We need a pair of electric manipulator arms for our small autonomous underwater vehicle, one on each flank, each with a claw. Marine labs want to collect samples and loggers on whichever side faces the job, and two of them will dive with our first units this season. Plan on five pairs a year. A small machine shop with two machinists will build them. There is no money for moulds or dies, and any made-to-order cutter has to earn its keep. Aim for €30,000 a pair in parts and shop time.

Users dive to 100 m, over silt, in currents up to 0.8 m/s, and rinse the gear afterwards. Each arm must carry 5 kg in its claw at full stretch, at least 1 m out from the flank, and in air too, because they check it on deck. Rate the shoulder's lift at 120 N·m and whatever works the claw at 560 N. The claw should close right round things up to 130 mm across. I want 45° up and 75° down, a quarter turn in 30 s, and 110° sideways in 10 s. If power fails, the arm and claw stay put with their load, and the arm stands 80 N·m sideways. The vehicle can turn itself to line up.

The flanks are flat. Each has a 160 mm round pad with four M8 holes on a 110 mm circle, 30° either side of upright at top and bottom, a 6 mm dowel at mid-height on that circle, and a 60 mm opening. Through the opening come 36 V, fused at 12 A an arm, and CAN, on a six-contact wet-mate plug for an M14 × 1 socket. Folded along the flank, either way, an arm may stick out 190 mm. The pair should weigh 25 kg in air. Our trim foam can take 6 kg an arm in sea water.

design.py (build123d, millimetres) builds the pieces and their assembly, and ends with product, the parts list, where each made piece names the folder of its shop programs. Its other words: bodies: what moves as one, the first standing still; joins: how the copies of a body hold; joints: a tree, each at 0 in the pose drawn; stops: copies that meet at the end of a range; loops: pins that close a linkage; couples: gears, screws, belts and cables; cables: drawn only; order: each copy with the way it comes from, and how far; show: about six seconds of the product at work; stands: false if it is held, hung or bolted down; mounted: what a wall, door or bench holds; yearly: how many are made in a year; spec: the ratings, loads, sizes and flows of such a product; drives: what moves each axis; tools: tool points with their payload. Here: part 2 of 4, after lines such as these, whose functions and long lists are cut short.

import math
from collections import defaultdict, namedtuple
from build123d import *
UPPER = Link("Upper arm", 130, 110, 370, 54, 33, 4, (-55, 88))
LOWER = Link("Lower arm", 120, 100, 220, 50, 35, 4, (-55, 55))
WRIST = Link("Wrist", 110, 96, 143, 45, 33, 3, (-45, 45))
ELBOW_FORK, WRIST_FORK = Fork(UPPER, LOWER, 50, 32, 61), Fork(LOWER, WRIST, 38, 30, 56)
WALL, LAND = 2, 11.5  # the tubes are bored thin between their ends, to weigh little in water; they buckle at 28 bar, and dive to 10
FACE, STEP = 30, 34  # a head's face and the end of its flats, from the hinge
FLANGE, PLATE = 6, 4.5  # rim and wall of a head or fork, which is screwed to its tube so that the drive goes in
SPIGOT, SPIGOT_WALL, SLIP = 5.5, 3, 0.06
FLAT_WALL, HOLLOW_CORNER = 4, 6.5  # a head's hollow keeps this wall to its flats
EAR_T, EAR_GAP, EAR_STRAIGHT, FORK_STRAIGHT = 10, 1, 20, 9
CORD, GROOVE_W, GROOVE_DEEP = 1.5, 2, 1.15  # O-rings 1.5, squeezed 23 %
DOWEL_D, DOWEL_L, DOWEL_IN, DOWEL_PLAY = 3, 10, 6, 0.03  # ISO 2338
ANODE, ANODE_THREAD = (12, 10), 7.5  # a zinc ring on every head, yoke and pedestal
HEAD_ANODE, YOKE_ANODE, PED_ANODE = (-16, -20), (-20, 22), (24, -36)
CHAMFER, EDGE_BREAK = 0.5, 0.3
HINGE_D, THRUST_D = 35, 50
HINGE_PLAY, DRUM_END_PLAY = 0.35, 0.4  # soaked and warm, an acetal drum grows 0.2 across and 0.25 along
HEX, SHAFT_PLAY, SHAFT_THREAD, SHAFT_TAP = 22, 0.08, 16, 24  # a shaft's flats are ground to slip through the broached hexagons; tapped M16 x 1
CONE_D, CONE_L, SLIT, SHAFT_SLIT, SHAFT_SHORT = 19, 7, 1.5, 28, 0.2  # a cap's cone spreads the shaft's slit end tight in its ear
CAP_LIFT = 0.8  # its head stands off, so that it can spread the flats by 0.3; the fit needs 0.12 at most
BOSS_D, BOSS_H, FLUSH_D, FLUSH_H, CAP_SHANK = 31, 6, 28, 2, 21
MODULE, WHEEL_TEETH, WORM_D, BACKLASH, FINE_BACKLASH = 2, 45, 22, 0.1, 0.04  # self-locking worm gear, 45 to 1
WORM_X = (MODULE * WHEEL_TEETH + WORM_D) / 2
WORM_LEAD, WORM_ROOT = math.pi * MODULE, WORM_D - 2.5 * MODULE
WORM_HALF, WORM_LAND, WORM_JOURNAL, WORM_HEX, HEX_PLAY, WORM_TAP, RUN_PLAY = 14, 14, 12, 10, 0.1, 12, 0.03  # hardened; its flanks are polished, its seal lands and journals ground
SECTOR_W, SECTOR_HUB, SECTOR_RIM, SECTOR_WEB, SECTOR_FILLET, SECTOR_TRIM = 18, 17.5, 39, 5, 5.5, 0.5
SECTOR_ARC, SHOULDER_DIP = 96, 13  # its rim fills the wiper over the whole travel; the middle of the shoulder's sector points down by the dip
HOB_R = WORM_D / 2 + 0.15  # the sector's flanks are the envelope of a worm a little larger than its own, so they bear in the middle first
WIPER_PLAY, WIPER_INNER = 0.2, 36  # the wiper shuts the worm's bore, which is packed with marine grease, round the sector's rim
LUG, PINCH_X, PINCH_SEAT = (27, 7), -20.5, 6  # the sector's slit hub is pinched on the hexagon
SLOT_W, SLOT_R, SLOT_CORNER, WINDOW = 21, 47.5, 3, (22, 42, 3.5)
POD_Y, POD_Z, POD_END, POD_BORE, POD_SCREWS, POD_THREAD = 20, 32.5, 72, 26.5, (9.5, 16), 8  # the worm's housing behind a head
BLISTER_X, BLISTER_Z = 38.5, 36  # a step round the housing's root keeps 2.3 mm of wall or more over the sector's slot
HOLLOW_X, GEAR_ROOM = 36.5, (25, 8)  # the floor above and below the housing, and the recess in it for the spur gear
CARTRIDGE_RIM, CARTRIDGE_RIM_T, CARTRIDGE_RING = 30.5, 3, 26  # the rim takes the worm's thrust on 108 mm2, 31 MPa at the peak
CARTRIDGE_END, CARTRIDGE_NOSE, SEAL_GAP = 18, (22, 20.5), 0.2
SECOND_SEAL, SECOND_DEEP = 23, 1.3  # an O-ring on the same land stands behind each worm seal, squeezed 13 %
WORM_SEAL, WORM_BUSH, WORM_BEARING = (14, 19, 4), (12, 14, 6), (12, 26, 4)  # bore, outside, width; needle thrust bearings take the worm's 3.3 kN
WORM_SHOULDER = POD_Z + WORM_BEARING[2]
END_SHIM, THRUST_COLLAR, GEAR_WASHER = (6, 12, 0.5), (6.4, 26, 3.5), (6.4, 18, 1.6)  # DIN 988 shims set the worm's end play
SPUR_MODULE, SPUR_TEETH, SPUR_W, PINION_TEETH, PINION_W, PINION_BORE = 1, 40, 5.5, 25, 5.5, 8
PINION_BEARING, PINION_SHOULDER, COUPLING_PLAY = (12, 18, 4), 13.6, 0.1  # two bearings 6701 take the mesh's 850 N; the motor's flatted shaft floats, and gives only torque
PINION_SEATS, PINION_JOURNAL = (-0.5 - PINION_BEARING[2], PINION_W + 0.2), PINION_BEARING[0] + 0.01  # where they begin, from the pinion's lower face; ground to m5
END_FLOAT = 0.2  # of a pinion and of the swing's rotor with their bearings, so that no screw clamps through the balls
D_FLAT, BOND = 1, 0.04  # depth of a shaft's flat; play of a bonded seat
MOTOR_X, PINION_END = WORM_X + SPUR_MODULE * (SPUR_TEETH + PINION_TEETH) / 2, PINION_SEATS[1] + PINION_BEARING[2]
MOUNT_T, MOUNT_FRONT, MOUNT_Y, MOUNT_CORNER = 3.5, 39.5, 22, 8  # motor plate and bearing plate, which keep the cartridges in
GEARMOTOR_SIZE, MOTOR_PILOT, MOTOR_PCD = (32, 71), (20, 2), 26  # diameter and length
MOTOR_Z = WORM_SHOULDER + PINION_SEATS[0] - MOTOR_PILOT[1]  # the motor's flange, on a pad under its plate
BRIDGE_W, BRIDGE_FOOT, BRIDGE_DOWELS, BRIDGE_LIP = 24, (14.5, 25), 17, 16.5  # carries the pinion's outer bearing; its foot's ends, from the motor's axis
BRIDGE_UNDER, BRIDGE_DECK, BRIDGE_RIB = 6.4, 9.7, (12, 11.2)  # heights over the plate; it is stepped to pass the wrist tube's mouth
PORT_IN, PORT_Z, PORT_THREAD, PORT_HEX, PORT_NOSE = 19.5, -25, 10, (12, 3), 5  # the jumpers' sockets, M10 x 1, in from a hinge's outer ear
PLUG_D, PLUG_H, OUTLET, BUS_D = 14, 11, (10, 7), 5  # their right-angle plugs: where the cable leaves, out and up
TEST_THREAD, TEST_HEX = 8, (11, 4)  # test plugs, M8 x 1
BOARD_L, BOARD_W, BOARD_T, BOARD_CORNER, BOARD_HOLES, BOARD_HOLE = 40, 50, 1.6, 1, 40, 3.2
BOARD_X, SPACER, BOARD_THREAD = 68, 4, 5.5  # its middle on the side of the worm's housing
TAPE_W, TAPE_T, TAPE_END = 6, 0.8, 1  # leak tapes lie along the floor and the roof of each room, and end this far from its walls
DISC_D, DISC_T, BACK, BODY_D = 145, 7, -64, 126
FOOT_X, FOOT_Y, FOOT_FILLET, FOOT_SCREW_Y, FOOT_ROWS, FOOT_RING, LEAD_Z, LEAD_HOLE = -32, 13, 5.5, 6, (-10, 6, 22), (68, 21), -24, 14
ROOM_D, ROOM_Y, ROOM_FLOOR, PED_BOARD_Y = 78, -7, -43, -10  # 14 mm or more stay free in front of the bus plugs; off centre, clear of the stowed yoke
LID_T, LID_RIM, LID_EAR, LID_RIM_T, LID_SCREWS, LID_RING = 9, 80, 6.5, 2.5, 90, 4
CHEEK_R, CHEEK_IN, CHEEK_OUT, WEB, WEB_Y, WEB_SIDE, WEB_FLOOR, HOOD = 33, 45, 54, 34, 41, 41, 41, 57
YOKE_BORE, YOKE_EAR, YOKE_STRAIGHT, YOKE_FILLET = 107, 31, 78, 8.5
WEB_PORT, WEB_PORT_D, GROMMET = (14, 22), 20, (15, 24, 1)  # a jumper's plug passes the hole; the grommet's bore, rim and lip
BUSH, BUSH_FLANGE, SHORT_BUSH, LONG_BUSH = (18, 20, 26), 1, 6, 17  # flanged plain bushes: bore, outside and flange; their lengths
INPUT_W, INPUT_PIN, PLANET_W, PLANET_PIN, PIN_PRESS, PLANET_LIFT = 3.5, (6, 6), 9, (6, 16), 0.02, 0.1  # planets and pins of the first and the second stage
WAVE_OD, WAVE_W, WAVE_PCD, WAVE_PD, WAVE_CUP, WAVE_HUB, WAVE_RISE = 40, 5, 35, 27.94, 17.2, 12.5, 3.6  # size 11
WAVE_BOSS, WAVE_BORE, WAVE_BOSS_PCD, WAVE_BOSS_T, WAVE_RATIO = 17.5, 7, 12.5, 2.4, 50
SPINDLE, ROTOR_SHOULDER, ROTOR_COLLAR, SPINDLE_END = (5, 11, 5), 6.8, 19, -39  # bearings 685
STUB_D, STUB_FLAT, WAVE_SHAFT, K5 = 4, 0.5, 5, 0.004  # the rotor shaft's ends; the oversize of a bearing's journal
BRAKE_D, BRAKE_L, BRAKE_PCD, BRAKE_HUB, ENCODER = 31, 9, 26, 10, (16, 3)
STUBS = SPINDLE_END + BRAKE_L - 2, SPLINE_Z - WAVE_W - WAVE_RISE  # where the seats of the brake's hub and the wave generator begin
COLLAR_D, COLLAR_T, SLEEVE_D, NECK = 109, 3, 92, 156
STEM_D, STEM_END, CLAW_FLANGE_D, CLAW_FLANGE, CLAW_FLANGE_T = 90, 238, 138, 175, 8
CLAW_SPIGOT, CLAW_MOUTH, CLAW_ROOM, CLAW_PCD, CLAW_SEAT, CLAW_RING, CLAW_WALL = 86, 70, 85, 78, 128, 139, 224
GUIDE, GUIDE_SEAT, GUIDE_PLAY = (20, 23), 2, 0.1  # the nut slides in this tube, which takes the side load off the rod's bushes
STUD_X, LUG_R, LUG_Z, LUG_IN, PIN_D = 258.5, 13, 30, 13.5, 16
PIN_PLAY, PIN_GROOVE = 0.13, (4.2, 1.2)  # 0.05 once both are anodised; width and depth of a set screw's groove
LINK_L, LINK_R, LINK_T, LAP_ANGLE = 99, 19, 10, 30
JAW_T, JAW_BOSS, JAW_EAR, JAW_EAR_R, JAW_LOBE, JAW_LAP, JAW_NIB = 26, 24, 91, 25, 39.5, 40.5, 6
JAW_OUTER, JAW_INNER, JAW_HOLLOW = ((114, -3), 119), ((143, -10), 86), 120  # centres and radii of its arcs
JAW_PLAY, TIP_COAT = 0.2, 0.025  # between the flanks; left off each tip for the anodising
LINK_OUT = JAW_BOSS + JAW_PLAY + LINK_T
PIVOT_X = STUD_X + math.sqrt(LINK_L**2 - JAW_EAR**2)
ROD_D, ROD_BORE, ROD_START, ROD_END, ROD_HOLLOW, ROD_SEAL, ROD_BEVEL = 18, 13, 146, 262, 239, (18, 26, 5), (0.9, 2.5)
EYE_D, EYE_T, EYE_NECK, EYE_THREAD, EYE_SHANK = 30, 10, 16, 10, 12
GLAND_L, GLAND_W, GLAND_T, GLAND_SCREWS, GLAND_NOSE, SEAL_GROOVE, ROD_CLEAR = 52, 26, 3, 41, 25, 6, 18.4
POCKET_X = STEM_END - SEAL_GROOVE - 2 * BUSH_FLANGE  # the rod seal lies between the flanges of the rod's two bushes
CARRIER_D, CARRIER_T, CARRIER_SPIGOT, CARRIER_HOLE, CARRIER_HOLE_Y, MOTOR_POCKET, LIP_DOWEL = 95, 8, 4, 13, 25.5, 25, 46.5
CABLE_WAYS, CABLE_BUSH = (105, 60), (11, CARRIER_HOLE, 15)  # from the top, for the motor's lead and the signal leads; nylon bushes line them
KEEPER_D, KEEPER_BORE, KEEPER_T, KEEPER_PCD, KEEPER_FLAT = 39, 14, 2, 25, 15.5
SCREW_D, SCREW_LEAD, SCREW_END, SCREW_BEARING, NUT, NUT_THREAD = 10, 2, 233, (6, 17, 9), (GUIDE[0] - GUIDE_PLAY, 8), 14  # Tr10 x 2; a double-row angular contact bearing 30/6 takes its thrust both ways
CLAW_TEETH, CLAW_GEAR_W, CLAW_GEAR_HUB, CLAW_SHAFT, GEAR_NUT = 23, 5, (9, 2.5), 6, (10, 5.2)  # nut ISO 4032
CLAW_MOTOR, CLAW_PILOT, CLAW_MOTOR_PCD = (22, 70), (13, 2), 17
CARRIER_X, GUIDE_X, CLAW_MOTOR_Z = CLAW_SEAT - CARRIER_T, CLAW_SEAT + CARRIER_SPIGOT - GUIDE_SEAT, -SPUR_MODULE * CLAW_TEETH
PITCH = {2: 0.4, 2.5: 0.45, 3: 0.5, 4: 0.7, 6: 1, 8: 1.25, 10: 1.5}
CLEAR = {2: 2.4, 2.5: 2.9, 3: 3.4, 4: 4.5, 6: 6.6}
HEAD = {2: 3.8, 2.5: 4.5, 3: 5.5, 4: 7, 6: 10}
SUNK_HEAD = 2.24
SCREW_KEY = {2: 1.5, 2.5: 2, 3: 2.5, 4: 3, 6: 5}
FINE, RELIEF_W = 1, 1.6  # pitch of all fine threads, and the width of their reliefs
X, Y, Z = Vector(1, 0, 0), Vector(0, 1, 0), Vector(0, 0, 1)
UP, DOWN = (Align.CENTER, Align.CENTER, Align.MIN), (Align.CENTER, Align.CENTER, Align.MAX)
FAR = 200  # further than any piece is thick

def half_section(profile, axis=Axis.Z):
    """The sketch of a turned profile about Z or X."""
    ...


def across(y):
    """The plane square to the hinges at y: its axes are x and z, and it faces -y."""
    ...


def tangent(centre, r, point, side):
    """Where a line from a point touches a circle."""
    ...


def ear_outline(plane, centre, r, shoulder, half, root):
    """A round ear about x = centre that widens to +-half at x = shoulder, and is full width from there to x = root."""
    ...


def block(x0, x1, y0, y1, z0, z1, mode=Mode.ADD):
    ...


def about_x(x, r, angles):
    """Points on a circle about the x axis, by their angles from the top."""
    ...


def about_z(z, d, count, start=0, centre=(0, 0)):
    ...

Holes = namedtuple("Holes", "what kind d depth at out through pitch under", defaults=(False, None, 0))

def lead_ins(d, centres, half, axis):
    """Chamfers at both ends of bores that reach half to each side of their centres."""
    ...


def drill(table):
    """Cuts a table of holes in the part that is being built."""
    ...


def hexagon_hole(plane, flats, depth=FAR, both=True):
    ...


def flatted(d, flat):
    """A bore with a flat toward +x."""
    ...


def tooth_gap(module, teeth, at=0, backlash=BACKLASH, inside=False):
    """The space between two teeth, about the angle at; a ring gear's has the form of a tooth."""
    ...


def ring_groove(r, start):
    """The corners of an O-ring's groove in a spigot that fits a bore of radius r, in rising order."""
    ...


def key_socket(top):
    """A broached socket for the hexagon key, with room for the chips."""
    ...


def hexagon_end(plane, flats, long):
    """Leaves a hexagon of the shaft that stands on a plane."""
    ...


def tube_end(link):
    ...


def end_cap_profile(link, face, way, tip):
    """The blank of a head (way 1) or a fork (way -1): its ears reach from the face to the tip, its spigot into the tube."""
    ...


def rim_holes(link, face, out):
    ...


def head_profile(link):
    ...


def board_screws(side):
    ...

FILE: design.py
def pod_screws(z):
    return [(WORM_X + s * POD_SCREWS[0], t * POD_SCREWS[1], z) for s in (1, -1) for t in (1, -1)]


def port_y(link):
    """Where the jumper crosses a link's hinge."""
    return link.outer - PORT_IN


def head_holes(link):
    flat = link.outer - EAR_GAP
    return [*rim_holes(link, FACE, -X),
            Holes("jumper's socket", "tap", PORT_THREAD, PLATE, [(FACE, port_y(link), PORT_Z)], -X, True, FINE),
            Holes("test plug", "tap", TEST_THREAD, PLATE, [(FACE, -port_y(link), -PORT_Z)], -X, True, FINE),
            Holes("anode", "tap", 4, ANODE_THREAD, [(FACE, *HEAD_ANODE)], -X),
            Holes("both ears in line", "bore", HINGE_D, 2 * flat, [(0, flat, 0)], Y, True), *lead_ins(HINGE_D, [(0, 0, 0)], flat, Y),
            Holes("both cartridges in line", "bore", POD_BORE, 2 * POD_Z, [(WORM_X, 0, POD_Z)], Z, True),
            *[Holes("cartridge's rim, and its way past the spigot", "flat", CARTRIDGE_RIM, link.bore / 2 - POD_Z + CARTRIDGE_RIM_T, [(WORM_X, 0, s * link.bore / 2)], s * Z) for s in (1, -1)],
            *lead_ins(POD_BORE, [(WORM_X, 0, 0)], POD_Z - CARTRIDGE_RIM_T, Z),
            *[Holes("plate screws", "tap", 4, POD_THREAD, pod_screws(s * POD_Z), s * Z) for s in (1, -1)],
            *[Holes("board screws", "tap", 3, BOARD_THREAD, board_screws(s), s * Y) for s in ((1, -1) if link is WRIST else (1,))]]


def make_head(link):
    """The near end of a link: its inner ears, its bulkhead and the housing of its worm."""
    flat, inside = link.outer - EAR_GAP, link.outer - EAR_GAP - EAR_T
    with BuildPart() as head:
        revolve(half_section(head_profile(link), Axis.X), Axis.X)
        for floor, rib, inset in ((HOLLOW_X, 2 * POD_Z, 0), (FACE + PLATE, FAR, 0.3)):  # the hollow round the worm's housing, and the deeper pockets beside it
            with BuildSketch(Plane.YZ.offset(floor)) as hollow:
                Circle(link.bore / 2 - SPIGOT_WALL - inset)
                Rectangle(2 * (flat - FLAT_WALL - inset), FAR, mode=Mode.INTERSECT)
                Rectangle(2 * (POD_Y + inset), rib, mode=Mode.SUBTRACT)
                fillet([v for v in hollow.vertices() if abs(v.Y) > 1 and math.hypot(v.X, v.Y) > POD_Z + 2 * SPIGOT_WALL], HOLLOW_CORNER)
            extrude(amount=FAR, mode=Mode.SUBTRACT)
        with BuildSketch(Plane.YZ.offset(HOLLOW_X)):  # the step at the housing's root
            Rectangle(2 * POD_Y, 2 * BLISTER_Z)
            Circle(math.hypot(POD_Y, POD_Z), mode=Mode.INTERSECT)
        extrude(amount=BLISTER_X - HOLLOW_X)
        with BuildSketch(Plane.YZ.offset(HOLLOW_X)):
            with Locations((0, BLISTER_Z + GEAR_ROOM[1] / 2)):
                SlotOverall(*GEAR_ROOM)
        extrude(amount=FACE + PLATE - HOLLOW_X, mode=Mode.SUBTRACT)
        block(-FAR, FACE, -inside, inside, -FAR, FAR, Mode.SUBTRACT)
        for s in (1, -1):
            block(-FAR, STEP, s * flat, s * FAR, -FAR, FAR, Mode.SUBTRACT)
        half = math.sqrt((link.d / 2) ** 2 - inside**2)
        extrude(ear_outline(Plane.XZ, 0, link.ear, FACE - EAR_STRAIGHT, half + 0.1, FAR), amount=FAR, both=True, mode=Mode.INTERSECT)
        with BuildSketch():  # the flooded slot in which the sector meets the worm
            with Locations((SLOT_R, 0)):
                RectangleRounded(SLOT_R - 1, SLOT_W, SLOT_CORNER, align=(Align.MAX, Align.CENTER))
        revolve(axis=Axis.Y, mode=Mode.SUBTRACT)
        with BuildSketch(Plane.YZ.offset(FACE)):  # it opens squarely into the worm's bore
            RectangleRounded(*WINDOW)
        extrude(amount=SLOT_R + 1 - FACE, mode=Mode.SUBTRACT)
        drill(head_holes(link))
    return head.part


def make_upper_arm_head():
    return make_head(UPPER)


def make_lower_arm_head():
    return make_head(LOWER)


def make_wrist_head():
    return make_head(WRIST)


def fork_profile(fork):
    inner, face = fork.link.bore / 2 - SPIGOT_WALL, -fork.gap
    return [*end_cap_profile(fork.link, face, -1, fork.ear), (inner, face - FLANGE - SPIGOT), (inner, face - PLATE), (0, face - PLATE)]


def fork_holes(fork):
    return [*rim_holes(fork.link, -fork.gap, X), Holes("jumper's socket", "tap", PORT_THREAD, PLATE, [(-fork.gap, port_y(fork.next), PORT_Z)], X, True, FINE)]


def make_fork(fork):
    """The far end of a link, about the next hinge: its bulkhead and its outer ears."""
    inside = fork.next.outer
    with BuildPart() as end:
        revolve(half_section(fork_profile(fork), Axis.X), Axis.X)
        block(-fork.gap, FAR, -inside, inside, -FAR, FAR, Mode.SUBTRACT)
        for s in (1, -1):
            block(-fork.gap, FAR, s * fork.flat, s * FAR, -FAR, FAR, Mode.SUBTRACT)
        half = math.sqrt((fork.link.d / 2) ** 2 - inside**2)
        extrude(ear_outline(Plane.XZ, 0, fork.ear, FORK_STRAIGHT - fork.gap, half + 0.1, -FAR), amount=FAR, both=True, mode=Mode.INTERSECT)
        drill(fork_holes(fork))
        hexagon_hole(Plane.XZ, HEX)
    return end.part


def make_upper_arm_fork():
    return make_fork(ELBOW_FORK)


def make_lower_arm_fork():
    return make_fork(WRIST_FORK)


# ================================================================ hinges
def shaft_half(fork):
    return fork.flat - SHAFT_SHORT


def cone_radius(deep):
    """Of the cone in a hinge shaft's end."""
    return (CONE_D - (CONE_D - SHAFT_THREAD) * deep / CONE_L) / 2


def shaft_profile(fork):
    """What the lathe leaves of the hexagon bar."""
    half, corner, core = shaft_half(fork), HEX / math.sqrt(3) + 0.3, (SHAFT_THREAD - FINE) / 2
    cone = CONE_L * (CONE_D - 2 * core) / (CONE_D - SHAFT_THREAD)
    return [(CONE_D / 2, -half), (corner, -half, 0.8), (corner, half, 0.8), (CONE_D / 2, half), (core, half - cone), (core, cone - half)]


def make_hinge_shaft(fork):
    half = shaft_half(fork)
    with BuildPart() as shaft:
        with BuildSketch():
            RegularPolygon((HEX - SHAFT_PLAY) / 2, 6, major_radius=False)
        extrude(amount=half, both=True)
        revolve(half_section(shaft_profile(fork)), Axis.Z, mode=Mode.INTERSECT)
        drill([Holes("cap", "drill", SHAFT_THREAD, SHAFT_TAP, [(0, 0, s * half)], s * Z) for s in (1, -1)])
        for s in (1, -1):
            block(-SLIT / 2, SLIT / 2, -FAR, FAR, s * (half - SHAFT_SLIT), s * FAR, Mode.SUBTRACT)
    return shaft.part


def make_long_hinge_shaft():
    return make_hinge_shaft(ELBOW_FORK)


def make_short_hinge_shaft():
    return make_hinge_shaft(WRIST_FORK)


def cap_profile(d, high):
    r, cone = SHAFT_THREAD / 2, -SHAFT_SHORT - CONE_L
    return [(0, -CAP_SHANK), (r, -CAP_SHANK, 0.7), (r, cone - RELIEF_W), (r - 0.8, cone - RELIEF_W), (r - 0.8, cone), (r, cone), (cone_radius(-SHAFT_SHORT - CAP_LIFT), CAP_LIFT),
            (d / 2, CAP_LIFT), (d / 2, high, CHAMFER), (0, high)]


def make_cap(d, high):
    with BuildPart() as cap:
        revolve(half_section(cap_profile(d, high)), Axis.Z)
        key_socket(high)
    return cap.part


def make_hinge_cap():
    return make_cap(BOSS_D, BOSS_H)


def make_flush_cap():
    return make_cap(FLUSH_D, FLUSH_H)


def hinge_drum_profile(link):
    r, start, flange = (HINGE_D - HINGE_PLAY) / 2, SECTOR_W / 2 + DRUM_END_PLAY, link.outer - EAR_GAP + 0.1
    return [(0, start), (r, start, CHAMFER), (r, flange), (THRUST_D / 2, flange), (THRUST_D / 2, link.outer - 0.05), (0, link.outer - 0.05)]


def make_hinge_drum(link):
    """Half of the drum between the ears: journal, thrust washer and the sector's spacer in one."""
    with BuildPart() as drum:
        revolve(half_section(hinge_drum_profile(link)), Axis.Z)
        hexagon_hole(Plane.XY, HEX)
    return drum.part


def make_upper_arm_drum():
    return make_hinge_drum(UPPER)


def make_lower_arm_drum():
    return make_hinge_drum(LOWER)


def make_wrist_drum():
    return make_hinge_drum(WRIST)


def sector_holes():
    side = SECTOR_HUB - 2  # clear of the lug's flank
    return [Holes("pinch screw's head", "flat", 11, side - PINCH_SEAT, [(PINCH_X, side, 0)], Y),
            Holes("pinch screw", "drill", CLEAR[6], PINCH_SEAT, [(PINCH_X, PINCH_SEAT, 0)], Y),
            Holes("pinch screw", "tap", 6, side, [(PINCH_X, 0, 0)], Y, True)]


def sector_blank():
    tip, end = MODULE * (WHEEL_TEETH / 2 + 1), SECTOR_ARC - SECTOR_TRIM
    flank = tangent((0, 0), SECTOR_HUB, (-LUG[0], LUG[1]), -1)
    with BuildPart() as blank:
        with BuildSketch() as fan:
            with BuildLine():
                rim = CenterArc((0, 0), tip, -end, 2 * end)
                Polyline(rim @ 1, (0, 0), rim @ 0)
            make_face()
            Circle(SECTOR_HUB)
            fillet([v for v in fan.vertices() if abs(math.hypot(v.X, v.Y) - SECTOR_HUB) < 0.01 and abs(v.Y) > 1], SECTOR_FILLET)
            Polygon(flank, (-LUG[0], LUG[1]), (-LUG[0], -LUG[1]), (flank[0], -flank[1]), align=None)
        extrude(amount=SECTOR_W / 2, both=True)
        for s in (1, -1):  # the web between hub and rim
            with BuildSketch(Plane.XY.offset(s * SECTOR_WEB / 2)):
                Circle(SECTOR_RIM)
                Circle(SECTOR_HUB, mode=Mode.SUBTRACT)
                Polygon(flank, (-LUG[0], LUG[1]), (-LUG[0], -LUG[1]), (flank[0], -flank[1]), align=None, mode=Mode.SUBTRACT)
            extrude(amount=s * SECTOR_W, mode=Mode.SUBTRACT)
    return blank.part


def sector_gaps():
    return range(-SECTOR_ARC, SECTOR_ARC + 1, 360 // WHEEL_TEETH)


def sector_flank(z, deep, side):
    """The point of a gap's flank, at height z, that the worm's flank touches as both turn; deep: from the worm's axis toward the sector's."""
    pitch, rise, slant, r = MODULE * WHEEL_TEETH / 2, WORM_LEAD / (2 * math.pi), math.tan(math.radians(20)), math.hypot(z, deep)
    along = side * (WORM_LEAD / 4 + BACKLASH / 2 - (r - HOB_R) * slant) + rise * math.atan2(z, deep)
    touch = (deep - HOB_R) / (side * slant * deep / r + rise * z / r**2)
    return Vector(pitch + HOB_R - deep, touch).rotate(Axis.Z, math.degrees((along - touch) / pitch))


def sector_gap():
    """The room that the worm's thread sweeps between two teeth, with clearance at the root."""
    sections, points, shallow = 13, 6, HOB_R - MODULE
    with BuildPart() as gap:
        for z in [(SECTOR_W + CHAMFER) * (k / (sections - 1) - 0.5) for k in range(sections)]:
            deep = math.sqrt((HOB_R + 1.25 * MODULE) ** 2 - z**2)
            flanks = [[sector_flank(z, deep + (shallow - deep) * k / (points - 1), side) for k in range(points)] for side in (1, -1)]
            roots = [flank[0].normalized() * (MODULE * WHEEL_TEETH / 2 + HOB_R - deep) for flank in flanks]
            with BuildSketch(Plane.XY.offset(z)):
                with BuildLine():
                    Polyline(flanks[0][0], *roots, flanks[1][0])
                    Spline(*flanks[1])
                    Line(flanks[1][-1], flanks[0][-1])
                    Spline(*flanks[0][::-1])
                make_face()
        loft()
    return gap.part


def make_worm_sector():
    """The part of a throated worm wheel that a hinge uses; right-handed, like its worm, and the same either way up."""
    gap, blank = sector_gap(), sector_blank()
    with BuildPart() as sector:
        add(blank)
        with Locations(*[Rot(0, 0, a) for a in sector_gaps()]):
            add(gap, mode=Mode.SUBTRACT)
        hexagon_hole(Plane.XY, HEX)
        block(-FAR, 0, -SLIT / 2, SLIT / 2, -FAR, FAR, Mode.SUBTRACT)
        drill(sector_holes())
    return sector.part


def make_mesh_wiper():
    """A frame in the head's window. Its cheeks and lips close round the sector's rim, keep the grease in and strip silt off; it butts on the cartridges' noses."""
    (wide, high, corner), play = WINDOW, WIPER_PLAY
    thread, collar, nose, bore = WORM_D / 2 + MODULE + 2 * play, WORM_ROOT / 2 + 2 * play, (CARTRIDGE_NOSE[0] + SLIP) / 2, POD_BORE / 2 + play
    side = [(thread, WORM_HALF + play), (collar, WORM_HALF + play), (collar, CARTRIDGE_END - play), (nose, CARTRIDGE_END - play), (nose, CARTRIDGE_NOSE[1] - play), (bore, CARTRIDGE_NOSE[1] - play),
            (bore, high), (0, high)]
    worm_room = make_round([*[(r, -z) for r, z in side[::-1]], *side])
    with BuildPart() as wiper:
        with BuildSketch(Plane.YZ.offset(FACE)):
            RectangleRounded(wide - play, high - play, corner)
        extrude(amount=SLOT_R + 1 - play - FACE)
        with Locations(Plane.XZ):
            Cylinder(MODULE * (WHEEL_TEETH / 2 + 1) + play, SECTOR_W + 2 * play, mode=Mode.SUBTRACT)
            Cylinder(WIPER_INNER, FAR, mode=Mode.SUBTRACT)
        with Locations((WORM_X, 0, 0)):
            add(worm_room, mode=Mode.SUBTRACT)
        for s in (1, -1):
            block(0, FAR, -wide / 4, wide / 4, s * (CARTRIDGE_NOSE[1] - play), s * FAR, Mode.SUBTRACT)
    return wiper.part


def worm_profile(stock=0):
    """stock: what the lathe leaves on its seats for grinding. The collars beside its thread keep the seals from creeping out."""
    land, journal, tip, collar = WORM_LAND / 2 + stock, (WORM_JOURNAL - RUN_PLAY) / 2 + stock, WORM_D / 2 + MODULE, WORM_ROOT / 2 - 0.1
    low, top, edge = END_SHIM[2] - WORM_SHOULDER, WORM_SHOULDER + SPUR_W - 0.3, CHAMFER + stock
    side = [(tip, WORM_HALF, 3), (collar, WORM_HALF), (collar, CARTRIDGE_END - 0.7, 0.3), (land, CARTRIDGE_END - 0.7), (land, POD_Z - WORM_BUSH[2] - 0.5, 0.8), (journal, POD_Z - WORM_BUSH[2] - 0.5)]
    return [(0, low), (journal, low, edge), *[(r, -z, *more) for r, z, *more in side[::-1]], *side, (journal, top, edge + 0.2), (0, top)]


def worm_groove(r):
    """Half the width of the worm's groove at a radius."""
    return WORM_LEAD / 4 + FINE_BACKLASH / 2 + (r - WORM_D / 2) * math.tan(math.radians(20))


def worm_holes():
    ends = worm_profile()
    return [Holes("end screw", "tap", 6, WORM_TAP, [(0, 0, z)], out) for z, out in ((ends[0][1], -Z), (ends[-1][1], Z))]


def make_worm():
    root, over, turns = WORM_ROOT / 2, WORM_D / 2 + 1.2 * MODULE, 3
    with BuildPart() as groove:
        with BuildLine():
            Helix(WORM_LEAD, WORM_LEAD, WORM_D / 2)
        with BuildSketch(Plane.XZ):
            Polygon((root, -worm_groove(root)), (over, -worm_groove(over)), (over, worm_groove(over)), (root, worm_groove(root)), align=None)
        sweep(is_frenet=True)
    with BuildPart() as worm:
        revolve(half_section(worm_profile()), Axis.Z)
        for k in range(-turns, turns):
            with Locations((0, 0, k * WORM_LEAD)):
                add(groove.part, mode=Mode.SUBTRACT)
        hexagon_end(Plane.XY.offset(WORM_SHOULDER), WORM_HEX - HEX_PLAY, SPUR_W)
        drill(worm_holes())
    return worm.part


def cartridge_profile():
    r, rim, seal, bush, step = POD_BORE / 2, CARTRIDGE_RIM / 2 - 0.1, WORM_SEAL[1] / 2, WORM_BUSH[1] / 2, POD_Z - CARTRIDGE_RIM_T
    nose, throat, groove, back = CARTRIDGE_NOSE[0] / 2, (WORM_LAND + SEAL_GAP) / 2, WORM_LAND / 2 + SECOND_DEEP, CARTRIDGE_END + WORM_SEAL[2]
    return [(seal, CARTRIDGE_END, CHAMFER), (nose, CARTRIDGE_END, 0.3), (nose, CARTRIDGE_NOSE[1]), (r - SLIP / 2, CARTRIDGE_NOSE[1], CHAMFER), *ring_groove(r, CARTRIDGE_RING), (r - SLIP / 2, step),
            (rim, step, 0.2), (rim, POD_Z, 0.2), (bush, POD_Z, 0.3), (bush, POD_Z - WORM_BUSH[2]), (throat, POD_Z - WORM_BUSH[2] - 0.3),
            (throat, SECOND_SEAL + GROOVE_W), (groove, SECOND_SEAL + GROOVE_W), (groove, SECOND_SEAL), (throat, SECOND_SEAL), (throat, back), (seal, back)]


def make_worm_cartridge():
    """Carries one end of a worm: its seal on a shoulder, a second seal, its bush and the seat of its thrust bearing."""
    with BuildPart() as cartridge:
        revolve(half_section(cartridge_profile()), Axis.Z)
    return cartridge.part


def thrust_collar_profile():
    bore, r, thick = THRUST_COLLAR[0] / 2, THRUST_COLLAR[1] / 2, THRUST_COLLAR[2]
    return [(bore, 0), (r, 0, 0.3), (r, thick, 0.3), (bore, thick)]


def make_thrust_collar():
    with BuildPart() as collar:
        revolve(half_section(thrust_collar_profile()), Axis.Z)
    return collar.part


def gear_profile(teeth, wide, hub=None):
    tip = SPUR_MODULE * (teeth / 2 + 1)
    boss = [(hub[0] / 2, wide), (hub[0] / 2, wide + hub[1], 0.3), (0, wide + hub[1])] if hub else [(0, wide)]
    return [(0, 0), (tip, 0, 0.3), (tip, wide, 0.3), *boss]


def make_gear(teeth, wide, bore, profile):
    """bore: its sketch."""
    gaps = [tooth_gap(SPUR_MODULE, teeth, k * 360 / teeth).face() for k in range(teeth)]
    with BuildPart() as gear:
        revolve(half_section(profile), Axis.Z)
        extrude(gaps, amount=wide, dir=(0, 0, 1), mode=Mode.SUBTRACT)
        extrude(bore, amount=FAR, both=True, mode=Mode.SUBTRACT)
    return gear.part


def make_spur_gear():
    with BuildSketch() as bore:
        RegularPolygon(WORM_HEX / 2, 6, major_radius=False)
    return make_gear(SPUR_TEETH, SPUR_W, bore.sketch, gear_profile(SPUR_TEETH, SPUR_W))


def pinion_profile(stock=0):
    """stock: what the lathe leaves on its journals for grinding."""
    journal, shoulder, tip = PINION_JOURNAL / 2 + stock, PINION_SHOULDER / 2, SPUR_MODULE * (PINION_TEETH / 2 + 1)
    start, low, high = PINION_SEATS[0], PINION_SEATS[0] + PINION_BEARING[2], PINION_SEATS[1]
    return [(0, start), (journal, start, 0.3 + stock), (journal, low), (shoulder, low), (shoulder, 0), (tip, 0, 0.3), (tip, PINION_W, 0.3), (shoulder, PINION_W), (shoulder, high), (journal, high),
            (journal, PINION_END, 0.3 + stock), (0, PINION_END)]


def make_motor_pinion():
    return make_gear(PINION_TEETH, PINION_W, flatted(PINION_BORE + COUPLING_PLAY, D_FLAT), pinion_profile())


def bridge_foot(z, *ys):
    """Places across the middle of the bridge's foot."""
    return [(MOTOR_X + sum(BRIDGE_FOOT) / 2, y, z) for y in ys]


def bridge_dowels(z):
    return bridge_foot(z, BRIDGE_DOWELS / 2, -BRIDGE_DOWELS / 2)

def bridge_holes():
    under, seat = [(MOTOR_X, 0, BRIDGE_UNDER)], WORM_SHOULDER + PINION_END + END_FLOAT - POD_Z - MOUNT_T - BRIDGE_UNDER
    return [Holes("pinion's journal", "drill", BRIDGE_LIP, BRIDGE_RIB[1], [(MOTOR_X, 0, BRIDGE_RIB[1])], Z, True),
            Holes("screw", "sink", 4, BRIDGE_RIB[1], bridge_foot(BRIDGE_RIB[1], 0), Z, True),
            Holes("pinion's bearing", "bore", PINION_BEARING[1], seat, under, -Z), Holes("lead-in", "lead", PINION_BEARING[1], 0.3, under, -Z),
            Holes("dowels", "ream", DOWEL_D - PIN_PRESS / 2, DOWEL_IN, bridge_dowels(0), -Z)]


def make_pinion_bridge():
    """It stands on the motor plate, and reaches over the pinion."""
    with BuildPart() as bridge:
        with BuildSketch() as plan:
            with Locations((MOTOR_X, 0)):
                Circle(BRIDGE_W / 2)
                Rectangle(BRIDGE_FOOT[1], BRIDGE_W, align=(Align.MIN, Align.CENTER))
            fillet(plan.vertices().group_by(Axis.X)[-1], 2)
        extrude(amount=BRIDGE_RIB[1])
        block(0, MOTOR_X + BRIDGE_FOOT[0], -FAR, FAR, 0, BRIDGE_UNDER, Mode.SUBTRACT)
        for s in (1, -1):
            block(0, FAR, s * BRIDGE_RIB[0] / 2, s * FAR, BRIDGE_DECK, FAR, Mode.SUBTRACT)
        drill(bridge_holes())
    return bridge.part


def bearing_plate_holes():
    return [Holes("thrust bearing", "flat", POD_BORE, MOUNT_T, [(WORM_X, 0, MOUNT_T)], Z, True), Holes("housing screws", "sink", 4, MOUNT_T, pod_screws(MOUNT_T), Z, True)]


def motor_plate_holes():
    pad = MOTOR_Z - POD_Z
    return [*bearing_plate_holes(), Holes("motor screws", "sink", 3, MOUNT_T - pad, about_z(MOUNT_T, MOTOR_PCD, 4, 45, (MOTOR_X, 0)), Z, True),
            Holes("bridge's screw", "tap", 4, MOUNT_T - pad, bridge_foot(MOUNT_T, 0), Z, True),
            Holes("pinion's bearing", "bore", PINION_BEARING[1], MOUNT_T - pad, [(MOTOR_X, 0, pad)], -Z, True),
            Holes("motor pilot", "bore", *MOTOR_PILOT, [(MOTOR_X, 0, pad)], -Z),
            Holes("bridge's dowels", "ream", DOWEL_D + DOWEL_PLAY / 3, MOUNT_T - pad, bridge_dowels(pad), -Z, True)]


def make_plate(end, corner, holes, pad=0):
    """pad: how much thicker it is behind the worm's housing."""
    with BuildPart() as plate:
        with BuildSketch(Plane.XY.offset(-pad)) as outline:
            with Locations((MOUNT_FRONT, 0)):
                Rectangle(end - MOUNT_FRONT, 2 * MOUNT_Y, align=(Align.MIN, Align.CENTER))
            fillet(outline.vertices().group_by(Axis.X)[-1], corner)
            fillet(outline.vertices().group_by(Axis.X)[0], MOUNT_CORNER)
        extrude(amount=MOUNT_T + pad)
        block(0, POD_END + 0.3, -FAR, FAR, -FAR, 0, Mode.SUBTRACT)
        drill(holes)
    return plate.part


def make_motor_plate():
    return make_plate(MOTOR_X + BRIDGE_FOOT[1], BRIDGE_W / 2, motor_plate_holes(), POD_Z - MOTOR_Z)


def make_bearing_plate():
    return make_plate(POD_END, MOUNT_CORNER, bearing_plate_holes())


def make_driver_board():
    with BuildPart() as board:
        with BuildSketch() as outline:
            Rectangle(BOARD_L, BOARD_W)
            chamfer(outline.vertices(), BOARD_CORNER)
            with GridLocations(0, BOARD_HOLES, 1, 2):
                Circle(BOARD_HOLE / 2, mode=Mode.SUBTRACT)
        extrude(amount=BOARD_T)
    return board.part


# ================================================================ claw
def collar_profile():
    long = NECK - WRIST.length
    return [(CLAW_SPIGOT / 2, 0, CHAMFER), (COLLAR_D / 2, 0), (COLLAR_D / 2, COLLAR_T, CHAMFER), (SLEEVE_D / 2, COLLAR_T), (SLEEVE_D / 2, long, 0.3), (CLAW_SPIGOT / 2, long, CHAMFER)]


def make_wrist_collar():
    with BuildPart() as collar:
        revolve(half_section(collar_profile()), Axis.Z)
    return collar.part


def claw_body_profile():
    start, fit, r, flange, tip = CLAW_SEAT + 0.5, CLAW_SPIGOT / 2, STEM_D / 2, CLAW_FLANGE_D / 2, STUD_X + LUG_R
    lip, mouth = POCKET_X + BUSH_FLANGE - SHORT_BUSH, ROD_SEAL[1] / 2 + 0.3
    return [(CLAW_MOUTH / 2, start, CHAMFER), (fit - SLIP / 2, start, 1), *ring_groove(fit, CLAW_RING), (fit - SLIP / 2, NECK), (r, NECK), (r, CLAW_FLANGE), (flange, CLAW_FLANGE, 1),
            (flange, CLAW_FLANGE + CLAW_FLANGE_T, 1), (r, CLAW_FLANGE + CLAW_FLANGE_T), (r, tip), (mouth, tip), (mouth, STEM_END),
            (ROD_SEAL[1] / 2, STEM_END - 0.8), (ROD_SEAL[1] / 2, POCKET_X), (BUSH[1] / 2, POCKET_X, 0.3), (BUSH[1] / 2, lip), (ROD_CLEAR / 2, lip), (ROD_CLEAR / 2, CLAW_WALL),
            (GUIDE[1] / 2, CLAW_WALL), (GUIDE[1] / 2, CLAW_WALL - GUIDE_SEAT), (CLAW_ROOM / 2, CLAW_WALL - GUIDE_SEAT), (CLAW_ROOM / 2, NECK + 2), (CLAW_SPIGOT / 2 - 3, NECK + 2), (CLAW_SPIGOT / 2 - 3, start + LAND + 2), (CLAW_MOUTH / 2, start + LAND + 2)]


def claw_screws(x):
    return about_x(x, CLAW_PCD / 2, range(30, 360, 60))


def claw_body_holes():
    return [Holes("carrier screws", "tap", 4, 9, claw_screws(CLAW_SEAT + 0.5), -X),
            Holes("carrier's dowel", "ream", DOWEL_D, DOWEL_IN, [(CLAW_SEAT + 0.5, 0, CLAW_PCD / 2)], -X),
            Holes("gland screws", "tap", 3, 7, about_x(STEM_END, GLAND_SCREWS / 2, (0, 180)), X),
            Holes("both link studs in line", "ream", PIN_D, 2 * JAW_BOSS, [(STUD_X, JAW_BOSS, 0)], Y, True), *lead_ins(PIN_D, [(STUD_X, 0, 0)], JAW_BOSS, Y),
            Holes("set screws of the studs", "tap", 4, LUG_R - PIN_D / 2 + 0.3, [(STUD_X + LUG_R, s * (LUG_IN + JAW_BOSS) / 2, 0) for s in (1, -1)], X, True)]


def make_claw_body():
    with BuildPart() as body:
        revolve(half_section(claw_body_profile(), Axis.X), Axis.X)
        with BuildSketch(across(FAR / 2)) as lugs:  # the two lugs that carry the links
            with Locations((STEM_END, 0)):
                Rectangle(FAR, FAR, align=(Align.MIN, Align.CENTER))
            with Locations((STUD_X, 0)):
                SlotCenterPoint((-FAR / 4, 0), (0, 0), 2 * LUG_R, mode=Mode.SUBTRACT)
            fillet([v for v in lugs.vertices() if abs(v.X - STEM_END) < 0.01 and abs(v.Y) < LUG_Z], YOKE_FILLET)
        extrude(amount=FAR, mode=Mode.SUBTRACT)
        block(STEM_END, 2 * FAR, -LUG_IN, LUG_IN, -FAR, FAR, Mode.SUBTRACT)
        for s in (1, -1):
            block(STEM_END, 2 * FAR, s * JAW_BOSS, s * FAR, -FAR, FAR, Mode.SUBTRACT)
        drill(claw_body_holes())
    return body.part


def gland_profile():
    r, long = BUSH[1] / 2, LONG_BUSH - BUSH_FLANGE
    return [(r, 0, 0.3), (GLAND_L / 2, 0), (GLAND_L / 2, GLAND_T), (GLAND_NOSE / 2, GLAND_T), (GLAND_NOSE / 2, long, CHAMFER), (r, long)]


def gland_holes():
    return [Holes("screws", "sink", 3, GLAND_T, about_z(GLAND_T, GLAND_SCREWS, 2), Z, True)]


def make_gland():
    """Keeps the rod seal in, and guides the rod near the jaws."""
    with BuildPart() as gland:
        revolve(half_section(gland_profile()), Axis.Z)
        with BuildSketch():
            SlotOverall(GLAND_L - 1, GLAND_W)
        extrude(amount=FAR, mode=Mode.INTERSECT)
        drill(gland_holes())
    return gland.part


def guide_profile():
    bore, r, long = GUIDE[0] / 2, (GUIDE[1] - SLIP) / 2, CLAW_WALL - GUIDE_X - 0.2
    return [(bore, 0, 0.3), (r, 0, CHAMFER), (r, long, CHAMFER), (bore, long, 0.3)]


def make_nut_guide():
    with BuildPart() as guide:
        revolve(half_section(guide_profile()), Axis.Z)
    return guide.part


def carrier_profile():
    """Its spigot centres it in the claw body."""
    r, spigot, end = SCREW_BEARING[1] / 2, (CLAW_MOUTH - SLIP) / 2, CLAW_SEAT + CARRIER_SPIGOT
    return [(r, CARRIER_X, 0.3), (CARRIER_D / 2, CARRIER_X, CHAMFER), (CARRIER_D / 2, CLAW_SEAT, CHAMFER), (spigot, CLAW_SEAT), (spigot, end, CHAMFER), (GUIDE[1] / 2, end, 0.3), (GUIDE[1] / 2, GUIDE_X),
            (r - 1.5, GUIDE_X), (r - 1.5, CARRIER_X + SCREW_BEARING[2]), (r, CARRIER_X + SCREW_BEARING[2])]


def claw_motor_screws(x):
    return [(x, y, z + CLAW_MOTOR_Z) for x, y, z in about_x(x, CLAW_MOTOR_PCD / 2, (60, 180, 300))]


def keeper_screws(x):
    return about_x(x, KEEPER_PCD / 2, (0, 120, 240))


def keeper_holes():
    return [Holes("gear's hub", "drill", KEEPER_BORE, KEEPER_T, [(0, 0, KEEPER_T)], Z, True), Holes("screws", "sink", 3, KEEPER_T, about_z(KEEPER_T, KEEPER_PCD, 3), Z, True)]


def make_bearing_keeper():
    with BuildPart() as keeper:
        Cylinder(KEEPER_D / 2, KEEPER_T, align=UP)
        block(-FAR, -KEEPER_FLAT, -FAR, FAR, -FAR, FAR, Mode.SUBTRACT)  # clear of the motor's gear
        drill(keeper_holes())
    return keeper.part


def carrier_holes():
    thick, ways = CARRIER_T + CARRIER_SPIGOT, [s * angle for angle in CABLE_WAYS for s in (1, -1)]
    return [Holes("claw body screws", "drill", CLEAR[4], CARRIER_T, claw_screws(CARRIER_X), -X, True),
            Holes("claw body's dowel", "ream", DOWEL_D + DOWEL_PLAY, CARRIER_T, [(CARRIER_X, 0, CLAW_PCD / 2)], -X, True),
            Holes("notch for the tube's dowel", "flat", DOWEL_D + 0.05, CARRIER_T, [(CARRIER_X, 0, LIP_DOWEL)], -X, True),
            Holes("cable ways", "drill", CARRIER_HOLE, thick, about_x(CARRIER_X, CARRIER_HOLE_Y, ways), -X, True),
            *lead_ins(CARRIER_HOLE, about_x(CARRIER_X + thick / 2, CARRIER_HOLE_Y, ways), thick / 2, X),
            Holes("motor pilot", "ream", CLAW_PILOT[0], CARRIER_T, [(CARRIER_X, 0, CLAW_MOTOR_Z)], -X, True),
            Holes("motor screws", "drill", CLEAR[2], CARRIER_T, claw_motor_screws(CARRIER_X), -X, True),
            Holes("bearing keeper", "tap", 3, 7, keeper_screws(CARRIER_X), -X)]


def make_claw_carrier():
    with BuildPart() as carrier:
        revolve(half_section(carrier_profile(), Axis.X), Axis.X)
        with BuildSketch(Plane.YZ.offset(CLAW_SEAT)):  # room for the motor
            SlotCenterPoint((0, -CARRIER_D / 2), (0, CLAW_MOTOR_Z), MOTOR_POCKET)
        extrude(amount=CARRIER_SPIGOT, mode=Mode.SUBTRACT)
        drill(carrier_holes())
    return carrier.part


def make_claw_gear():
    return make_gear(CLAW_TEETH, CLAW_GEAR_W, flatted(CLAW_SHAFT + BOND, D_FLAT), gear_profile(CLAW_TEETH, CLAW_GEAR_W, CLAW_GEAR_HUB))


def rod_profile():
    r, long, hollow, core = ROD_D / 2 - SLIP / 2, ROD_END - ROD_START, ROD_HOLLOW - ROD_START, (EYE_THREAD - PITCH[EYE_THREAD]) / 2
    tap, drilled = long - EYE_SHANK - 1, long - EYE_SHANK - 4
    return [(NUT_THREAD / 2, 0), (r, 0, 0.3), (r, long - ROD_BEVEL[1]), (r - ROD_BEVEL[0], long), (EYE_THREAD / 2, long), (EYE_THREAD / 2, tap), (core, tap), (core, drilled), (0, drilled),
            (0, hollow), (ROD_BORE / 2, hollow), (ROD_BORE / 2, NUT[1] + 2), (NUT_THREAD / 2, NUT[1] + 2)]


def make_push_rod():
    with BuildPart() as rod:
        revolve(half_section(rod_profile()), Axis.Z)
    return rod.part


def eye_profile():
    neck, r = ROD_END - PIVOT_X, EYE_THREAD / 2
    return [(0, neck - EYE_SHANK), (r, neck - EYE_SHANK, 1), (r, neck - 2.5), (r - 1.1, neck - 2.5), (r - 1.1, neck), (EYE_NECK / 2, neck), (EYE_NECK / 2, -EYE_D / 2 - 5),
            (EYE_D / 2 + 1, -EYE_D / 2 + 4), (EYE_D / 2 + 1, EYE_D / 2), (0, EYE_D / 2)]


def eye_holes():
    return [Holes("jaw pivot", "ream", PIN_D, EYE_T, [(0, EYE_T / 2, 0)], Y, True), *lead_ins(PIN_D, [(0, 0, 0)], EYE_T / 2, Y),
            Holes("set screw", "tap", 4, (EYE_D - PIN_D) / 2 + 0.3, [(EYE_D / 2, 0, 0)], X, True)]


def make_rod_eye():
    with BuildPart() as eye:
        revolve(half_section(eye_profile(), Axis.X), Axis.X)
        with BuildSketch(Plane.XZ):
            Circle(EYE_D / 2)
            Rectangle(FAR, EYE_D, align=(Align.MAX, Align.CENTER))
        extrude(amount=FAR, both=True, mode=Mode.INTERSECT)
        for s in (1, -1):
            block(ROD_END - PIVOT_X, FAR, s * EYE_T / 2, s * FAR, -FAR, FAR, Mode.SUBTRACT)
        drill(eye_holes())
    return eye.part


def jaw_holes():
    d, lap = PIN_D, EYE_T / 2 + JAW_PLAY
    return [Holes("pivot and ear pin", "ream", d, 2 * JAW_BOSS, [(0, 0, JAW_BOSS), (0, JAW_EAR, JAW_BOSS)], Z, True),
            *lead_ins(d, [(0, JAW_EAR, 0)], JAW_BOSS, Z), *lead_ins(d, [(0, 0, -(JAW_BOSS + lap) / 2)], (JAW_BOSS - lap) / 2, Z)]


def make_jaw():
    """A sickle about its pivot, with x to its tip and y to its ear. Turned over, it is the other jaw."""
    (outer, big), (inner, small), ear = JAW_OUTER, JAW_INNER, (0, JAW_EAR)
    span = math.dist(ear, outer)  # the hollow between ear and back touches both
    turn = math.atan2(outer[1] - ear[1], outer[0]) + math.acos((span**2 + (JAW_EAR_R + JAW_HOLLOW) ** 2 - (big + JAW_HOLLOW) ** 2) / (2 * span * (JAW_EAR_R + JAW_HOLLOW)))
    hollow = Vector(*ear) + Vector(math.cos(turn), math.sin(turn)) * (JAW_EAR_R + JAW_HOLLOW)
    on_ear, on_back = [hollow + (Vector(*c) - hollow).normalized() * JAW_HOLLOW for c in (ear, outer)]
    tips = [(c[0] + math.sqrt(r**2 - (TIP_COAT - c[1]) ** 2), TIP_COAT) for c, r in (JAW_OUTER, JAW_INNER)]
    throat = tangent(inner, small, (JAW_LOBE, 0), -1)
    heel = (-JAW_EAR_R, -math.sqrt(JAW_LOBE**2 - JAW_EAR_R**2))
    with BuildPart() as jaw:
        with BuildSketch() as sickle:
            with BuildLine():
                Line(heel, (-JAW_EAR_R, JAW_EAR))
                RadiusArc((-JAW_EAR_R, JAW_EAR), on_ear, JAW_EAR_R)
                RadiusArc(on_ear, on_back, -JAW_HOLLOW)
                RadiusArc(on_back, tips[0], big)
                Line(*tips)
                RadiusArc(tips[1], throat, -small)
                Line(throat, (JAW_LOBE, 0))
                RadiusArc((JAW_LOBE, 0), heel, JAW_LOBE)
            make_face()
            fillet(sickle.vertices().sort_by_distance((JAW_LOBE, 0, 0))[0], YOKE_FILLET)
        extrude(amount=JAW_T / 2, both=True)
        with Locations(ear):
            Cylinder(JAW_EAR_R, 2 * JAW_BOSS)
        Cylinder(JAW_EAR_R, JAW_BOSS, align=DOWN)
        with BuildSketch(Plane.XY.offset(-EYE_T / 2 - JAW_PLAY)):  # the lap for the eye and the other jaw
            Circle(JAW_LAP)
            Rectangle(2 * JAW_LAP + 2 * JAW_T, 2 * JAW_NIB)
        extrude(amount=FAR, mode=Mode.SUBTRACT)
        drill(jaw_holes())
    return jaw.part


def link_holes():
    return [Holes("stud and ear pin", "ream", PIN_D, LINK_T, [(x, 0, LINK_T / 2) for x in (0, LINK_L)], Z, True), *lead_ins(PIN_D, [(LINK_L, 0, 0)], LINK_T / 2, Z),
            Holes("set screw", "tap", 4, LINK_R - PIN_D / 2 + 0.3, [(LINK_L, -LINK_R, 0)], -Y, True)]


def make_claw_link():
    with BuildPart() as link:
        with BuildSketch():
            SlotCenterPoint((LINK_L / 2, 0), (0, 0), 2 * LINK_R)
        extrude(amount=LINK_T / 2, both=True)
        with Locations(Rot(0, 0, 90 - LAP_ANGLE) * Pos(LINK_R + 0.5, 0, JAW_PLAY / 2)):  # half lap for the other link
            Box(FAR, FAR, LINK_T, align=(Align.MAX, Align.CENTER, Align.MAX), mode=Mode.SUBTRACT)
        drill(link_holes())
    return link.part


def pin_profile(d, long, grooves=()):
    r, half, floor = d / 2, PIN_GROOVE[0] / 2, d / 2 - PIN_GROOVE[1]
    return [(0, 0), (r, 0, CHAMFER), *[p for z in grooves for p in ((r, z - half), (floor, z - half), (floor, z + half), (r, z + half))], (r, long, CHAMFER), (0, long)]


PINS = {"Link stud": (PIN_D - PIN_PLAY, LINK_OUT - LUG_IN, [(JAW_BOSS - LUG_IN) / 2]), "Jaw pivot": (PIN_D - PIN_PLAY, 2 * JAW_BOSS, [JAW_BOSS]),
        "Ear pin": (PIN_D - PIN_PLAY, 2 * LINK_OUT, [LINK_T / 2, 2 * LINK_OUT - LINK_T / 2])}


def make_pin(name):
    with BuildPart() as pin:
        revolve(half_section(pin_profile(*PINS[name])), Axis.Z)
    return pin.part


def make_link_stud():
    return make_pin("Link stud")


def make_ear_pin():
    return make_pin("Ear pin")


def make_jaw_pivot():
    return make_pin("Jaw pivot")


# ================================================================ bought parts
def make_round(profile):
    with BuildPart() as part:
        revolve(half_section(profile), Axis.Z)
    return part.part


def make_ring(bore, outside, wide, edge=0.3):
    return make_round([(bore / 2, 0, edge), (outside / 2, 0, edge), (outside / 2, wide, edge), (bore / 2, wide, edge)])


def make_disc(d, high):
    return make_round([(0, 0), (d / 2, 0, 0.15), (d / 2, high, 0.15), (0, high)])


def make_inner_ring(size):
    bore, outside, wide = size
    return make_ring(bore, bore + 0.32 * (outside - bore), wide, 0.15)


def make_outer_ring(size):
    """With the balls and shields, which stand back from its faces."""
    r, outer, wide = size[0] / 2, size[1] / 2, size[2]
    balls, land = r + 0.32 * (outer - r) + 0.05, outer - 0.3 * (outer - r)
    return make_round([(balls, 0.3), (land, 0.3), (land, 0), (outer, 0, 0.15), (outer, wide, 0.15), (land, wide), (land, wide - 0.3), (balls, wide - 0.3)])


def make_housing_washer():
    """Of a needle thrust bearing, with the cage and needles on it."""
    bore, r, high = WORM_BEARING[0] / 2 + 0.05, WORM_BEARING[1] / 2, WORM_BEARING[2] - 1
    return make_round([(bore, 0), (r, 0), (r, 1), (r - 0.3, 1), (r - 0.3, high - 0.3), (r - 1.5, high - 0.3), (r - 1.5, high), (bore + 1.5, high), (bore + 1.5, high - 0.3), (bore, high - 0.3)])


def make_lip_seal(size, lips=0.3):
    """A U-section, open to +z, where the sea is; rubber lips are drawn free, PTFE lips as fitted."""
    r, outer, high = size[0] / 2, size[1] / 2, size[2]
    return make_round([(r, 0, 0.3), (outer, 0, 0.3), (outer, high / 2), (outer + lips, high - 0.5), (outer, high), (outer - 1, high), ((r + outer) / 2, high / 2), (r + 1, high), (r, high),
                       (r - lips, high - 0.5), (r, high / 2)])


def make_bush(long, size=BUSH):
    """Drawn as it is once pressed in."""
    bore, outside, rim = (d / 2 for d in size)
    return make_round([(bore, BUSH_FLANGE - long), (outside, BUSH_FLANGE - long, 0.3), (outside, 0), (rim - 0.05, 0), (rim - 0.05, BUSH_FLANGE), (bore, BUSH_FLANGE)])


def make_shim(bore, outside, thick):
    return make_ring(bore + 0.05, outside - 0.1, thick, 0.05)


def make_grommet():
    bore, rim, lip, r, panel = GROMMET[0] / 2, GROMMET[1] / 2, GROMMET[2], WEB_PORT_D / 2, WEB_FLOOR - WEB
    return make_round([(bore, -lip, 1), (rim, -lip, 0.5), (rim, 0), (r, 0), (r, panel), (rim, panel), (rim, panel + lip, 0.5), (bore, panel + lip, 1)])


def make_o_ring(bore, stretch=CORD - GROOVE_DEEP):
    with BuildPart() as ring:
        Torus((bore + stretch + CORD) / 2, CORD / 2)
    return ring.part


def make_worm_o_ring():
    with BuildPart() as ring:
        Torus((WORM_LAND + SECOND_DEEP) / 2, CORD / 2)
    return ring.part


# the rooms that have leak tapes: radius, and both ends along x
TAPES = {**{f"{link.name} leak tape": (link.d / 2 - WALL, FACE + FLANGE + LAND, CLAW_SEAT if link is WRIST else tube_end(link) - LAND) for link in (UPPER, LOWER, WRIST)},
         "Claw leak tape": (CLAW_ROOM / 2, NECK + 2, CLAW_WALL - GUIDE_SEAT), "Pedestal leak tape": (ROOM_D / 2, BACK + LID_T, ROOM_FLOOR)}


def make_leak_tape(r, start, end):
    """As it is stuck to the floor of a round room about x."""
    with BuildPart() as tape:
        with BuildSketch(Plane.YZ.offset(start + TAPE_END)):
            Circle(r)
            Circle(r - TAPE_T, mode=Mode.SUBTRACT)
            Rectangle(TAPE_W, FAR, align=(Align.CENTER, Align.MAX), mode=Mode.INTERSECT)
        extrude(amount=end - start - 2 * TAPE_END)
    return tape.part


def make_saddle_o_ring():
    """As it lies in the oval groove of the drum's foot."""
    with BuildSketch() as oval:
        SlotOverall(*FOOT_RING)
    path = oval.wire()
    with BuildPart() as ring:
        with BuildSketch(Plane(origin=path @ 0, z_dir=path % 0)):
            Circle(CORD / 2)
        sweep(path=path)
    return ring.part


def make_screw(kind, d, long):
    """ISO 4762 cap, ISO 10642 countersunk, ISO 7380 button or ISO 4026 set screw."""
    r = d / 2
    head = {"ISO4762": [(r, 0), (HEAD[d] / 2, 0), (HEAD[d] / 2, d, 0.1 * d), (0, d)],
            "ISO10642": [(r, r - SUNK_HEAD * r), (SUNK_HEAD * r, 0), (0, 0)],
            "ISO4026": [(r, 0), (0, 0)],
            "ISO7380": [(r, 0), (1.9 * r, 0), (1.9 * r, 0.08 * d), (1.6 * r, 0.33 * d), (0.8 * r, 0.55 * d), (0, 0.55 * d)]}[kind]
    with BuildPart() as screw:
        revolve(half_section([(0, -long), (r, -long, 0.11 * d), *head]), Axis.Z)
        hexagon_hole(Plane.XY.offset(head[-1][1]), {"ISO4762": SCREW_KEY[d], "ISO4026": d / 2}.get(kind, SCREW_KEY[d] - 0.5), 0.45 * d, both=False)
    return screw.part


def make_gear_nut():
    with BuildPart() as nut:
        with BuildSketch():
            RegularPolygon(GEAR_NUT[0] / 2, 6, major_radius=False)
            Circle(CLAW_SHAFT / 2, mode=Mode.SUBTRACT)
        extrude(amount=GEAR_NUT[1])
    return nut.part


def make_port(thread, long, hexagon, nose=None):
    """A socket that is screwed into a wall, or with no nose a test plug; its own O-ring lies under the hexagon."""
    with BuildPart() as port:
        with BuildSketch():
            RegularPolygon(hexagon[0] / 2, 6, major_radius=False)
        extrude(amount=hexagon[1])
        Cylinder(thread / 2, long, align=DOWN)
        if nose:
            Cylinder(nose[0] / 2, hexagon[1] + nose[1], align=UP)
            with Locations((0, 0, hexagon[1] + nose[1])):
                with PolarLocations(0.27 * nose[0], 6, angular_range=300):  # six contacts, and a gap that keys the plug
                    Cylinder(0.06 * nose[0], nose[1], align=DOWN, mode=Mode.SUBTRACT)
    return port.part


def make_jumper_plug():
    """Its coupling nut is drawn in one with it; the cable leaves toward +x."""
    with BuildPart() as plug:
        Cylinder(PLUG_D / 2, PLUG_H, align=UP)
        fillet(plug.edges().sort_by(Axis.Z)[-1], 2)
        with BuildSketch(Plane.YZ):
            with Locations((0, OUTLET[1])):
                Circle(BUS_D / 2 + 1)
        extrude(amount=OUTLET[0])
        Cylinder(PORT_THREAD / 2, PORT_NOSE, align=UP, mode=Mode.SUBTRACT)
    return plug.part


def make_gearmotor():
    (d, long), bore, pilot = GEARMOTOR_SIZE, PINION_BORE / 2 + 0.05, MOTOR_PILOT[0] / 2 - 0.01
    with BuildPart() as case:
        revolve(half_section([(bore, MOTOR_PILOT[1] - 0.5), (pilot - 1.8, MOTOR_PILOT[1] - 0.5), (pilot - 1.8, MOTOR_PILOT[1]), (pilot, MOTOR_PILOT[1], 0.3), (pilot, 0),
                              (d / 2, 0, 0.4), (d / 2, -long, 1), (0, -long), (0, -10.1), (bore, -10.1)]), Axis.Z)
        drill([Holes("screws", "drill", 3, 6, about_z(0, MOTOR_PCD, 4, 45), Z)])
    return case.part


def make_motor_shaft(d, flat_from, end):
    with BuildPart() as shaft:
        revolve(half_section([(0, -10), (d / 2, -10), (d / 2, end, 0.4), (0, end)]), Axis.Z)
        block(d / 2 - D_FLAT, FAR, -FAR, FAR, flat_from, FAR, Mode.SUBTRACT)
    return shaft.part


def make_claw_motor():
    d, long = CLAW_MOTOR
    with BuildPart() as case:
        revolve(half_section([(CLAW_SHAFT / 2 + 0.05, CLAW_PILOT[1]), (CLAW_PILOT[0] / 2 - 0.01, CLAW_PILOT[1], 0.3), (CLAW_PILOT[0] / 2 - 0.01, 0), (d / 2, 0, 0.4), (d / 2, -long, 1),
                              (0, -long), (0, -10.1), (CLAW_SHAFT / 2 + 0.05, -10.1)]), Axis.Z)
        drill([Holes("screws", "drill", 2, 5, about_z(0, CLAW_MOTOR_PCD, 3), Z)])
    return case.part


def make_lead_screw():
    """Along z from its bearing's rear face; the thread is drawn plain."""
    end = -CLAW_GEAR_W - CLAW_GEAR_HUB[1] - GEAR_NUT[1] - 0.3
    with BuildPart() as screw:
        revolve(half_section([(0, end), (CLAW_SHAFT / 2, end, CHAMFER), (CLAW_SHAFT / 2, SCREW_BEARING[2]), (SCREW_D / 2, SCREW_BEARING[2], CHAMFER),
                              (SCREW_D / 2, SCREW_END - CARRIER_X, 1), (0, SCREW_END - CARRIER_X)]), Axis.Z)
        block(CLAW_SHAFT / 2 - D_FLAT, FAR, -FAR, FAR, -FAR, 0.2, Mode.SUBTRACT)
    return screw.part


def make_lead_nut():
    with BuildPart() as nut:
        revolve(half_section([(SCREW_D / 2, -NUT[1]), (NUT[0] / 2, -NUT[1], CHAMFER), (NUT[0] / 2, 0), (NUT_THREAD / 2, 0), (NUT_THREAD / 2, NUT[1], CHAMFER), (SCREW_D / 2, NUT[1])]), Axis.Z)
        for s in (1, -1):  # spanner flats
            block(s * 8.5, s * FAR, -FAR, FAR, -FAR, 3 - NUT[1], Mode.SUBTRACT)
    return nut.part


def make_circular_spline():
    with BuildPart() as ring:
        revolve(half_section([(0.501 * WAVE_PD, 0), (WAVE_OD / 2, 0, 0.4), (WAVE_OD / 2, WAVE_W, 0.4), (0.501 * WAVE_PD, WAVE_W)]), Axis.Z)  # its fine teeth are drawn smooth
        with PolarLocations(WAVE_PCD / 2, 6, 30):
            Hole(CLEAR[2.5] / 2)
    return ring.part


def make_flexspline():
    r, t, low, boss = 0.4965 * WAVE_PD, 0.35, -WAVE_CUP, WAVE_BOSS / 2
    with BuildPart() as cup:
        revolve(half_section([(WAVE_BORE / 2, low), (boss, low), (boss, low + t / 2), (r - t / 2, low + t / 2, 1.2), (r - t / 2, -t), (r, 0), (r, WAVE_W), (r - 1.5 * t, WAVE_W),
                              (r - 1.5 * t, low + 1.5 * t, 1), (boss, low + 1.5 * t), (boss, low + WAVE_BOSS_T), (WAVE_BORE / 2, low + WAVE_BOSS_T)]), Axis.Z)
        with PolarLocations(WAVE_BOSS_PCD / 2, 6):
            Hole(CLEAR[2] / 2)
    return cup.part


def make_brake_hub():
    with BuildPart() as hub:
        revolve(half_section(pin_profile(BRAKE_HUB, STUBS[0] - SPINDLE_END)), Axis.Z)
        extrude(flatted(STUB_D, STUB_FLAT), amount=FAR, mode=Mode.SUBTRACT)
    return hub.part
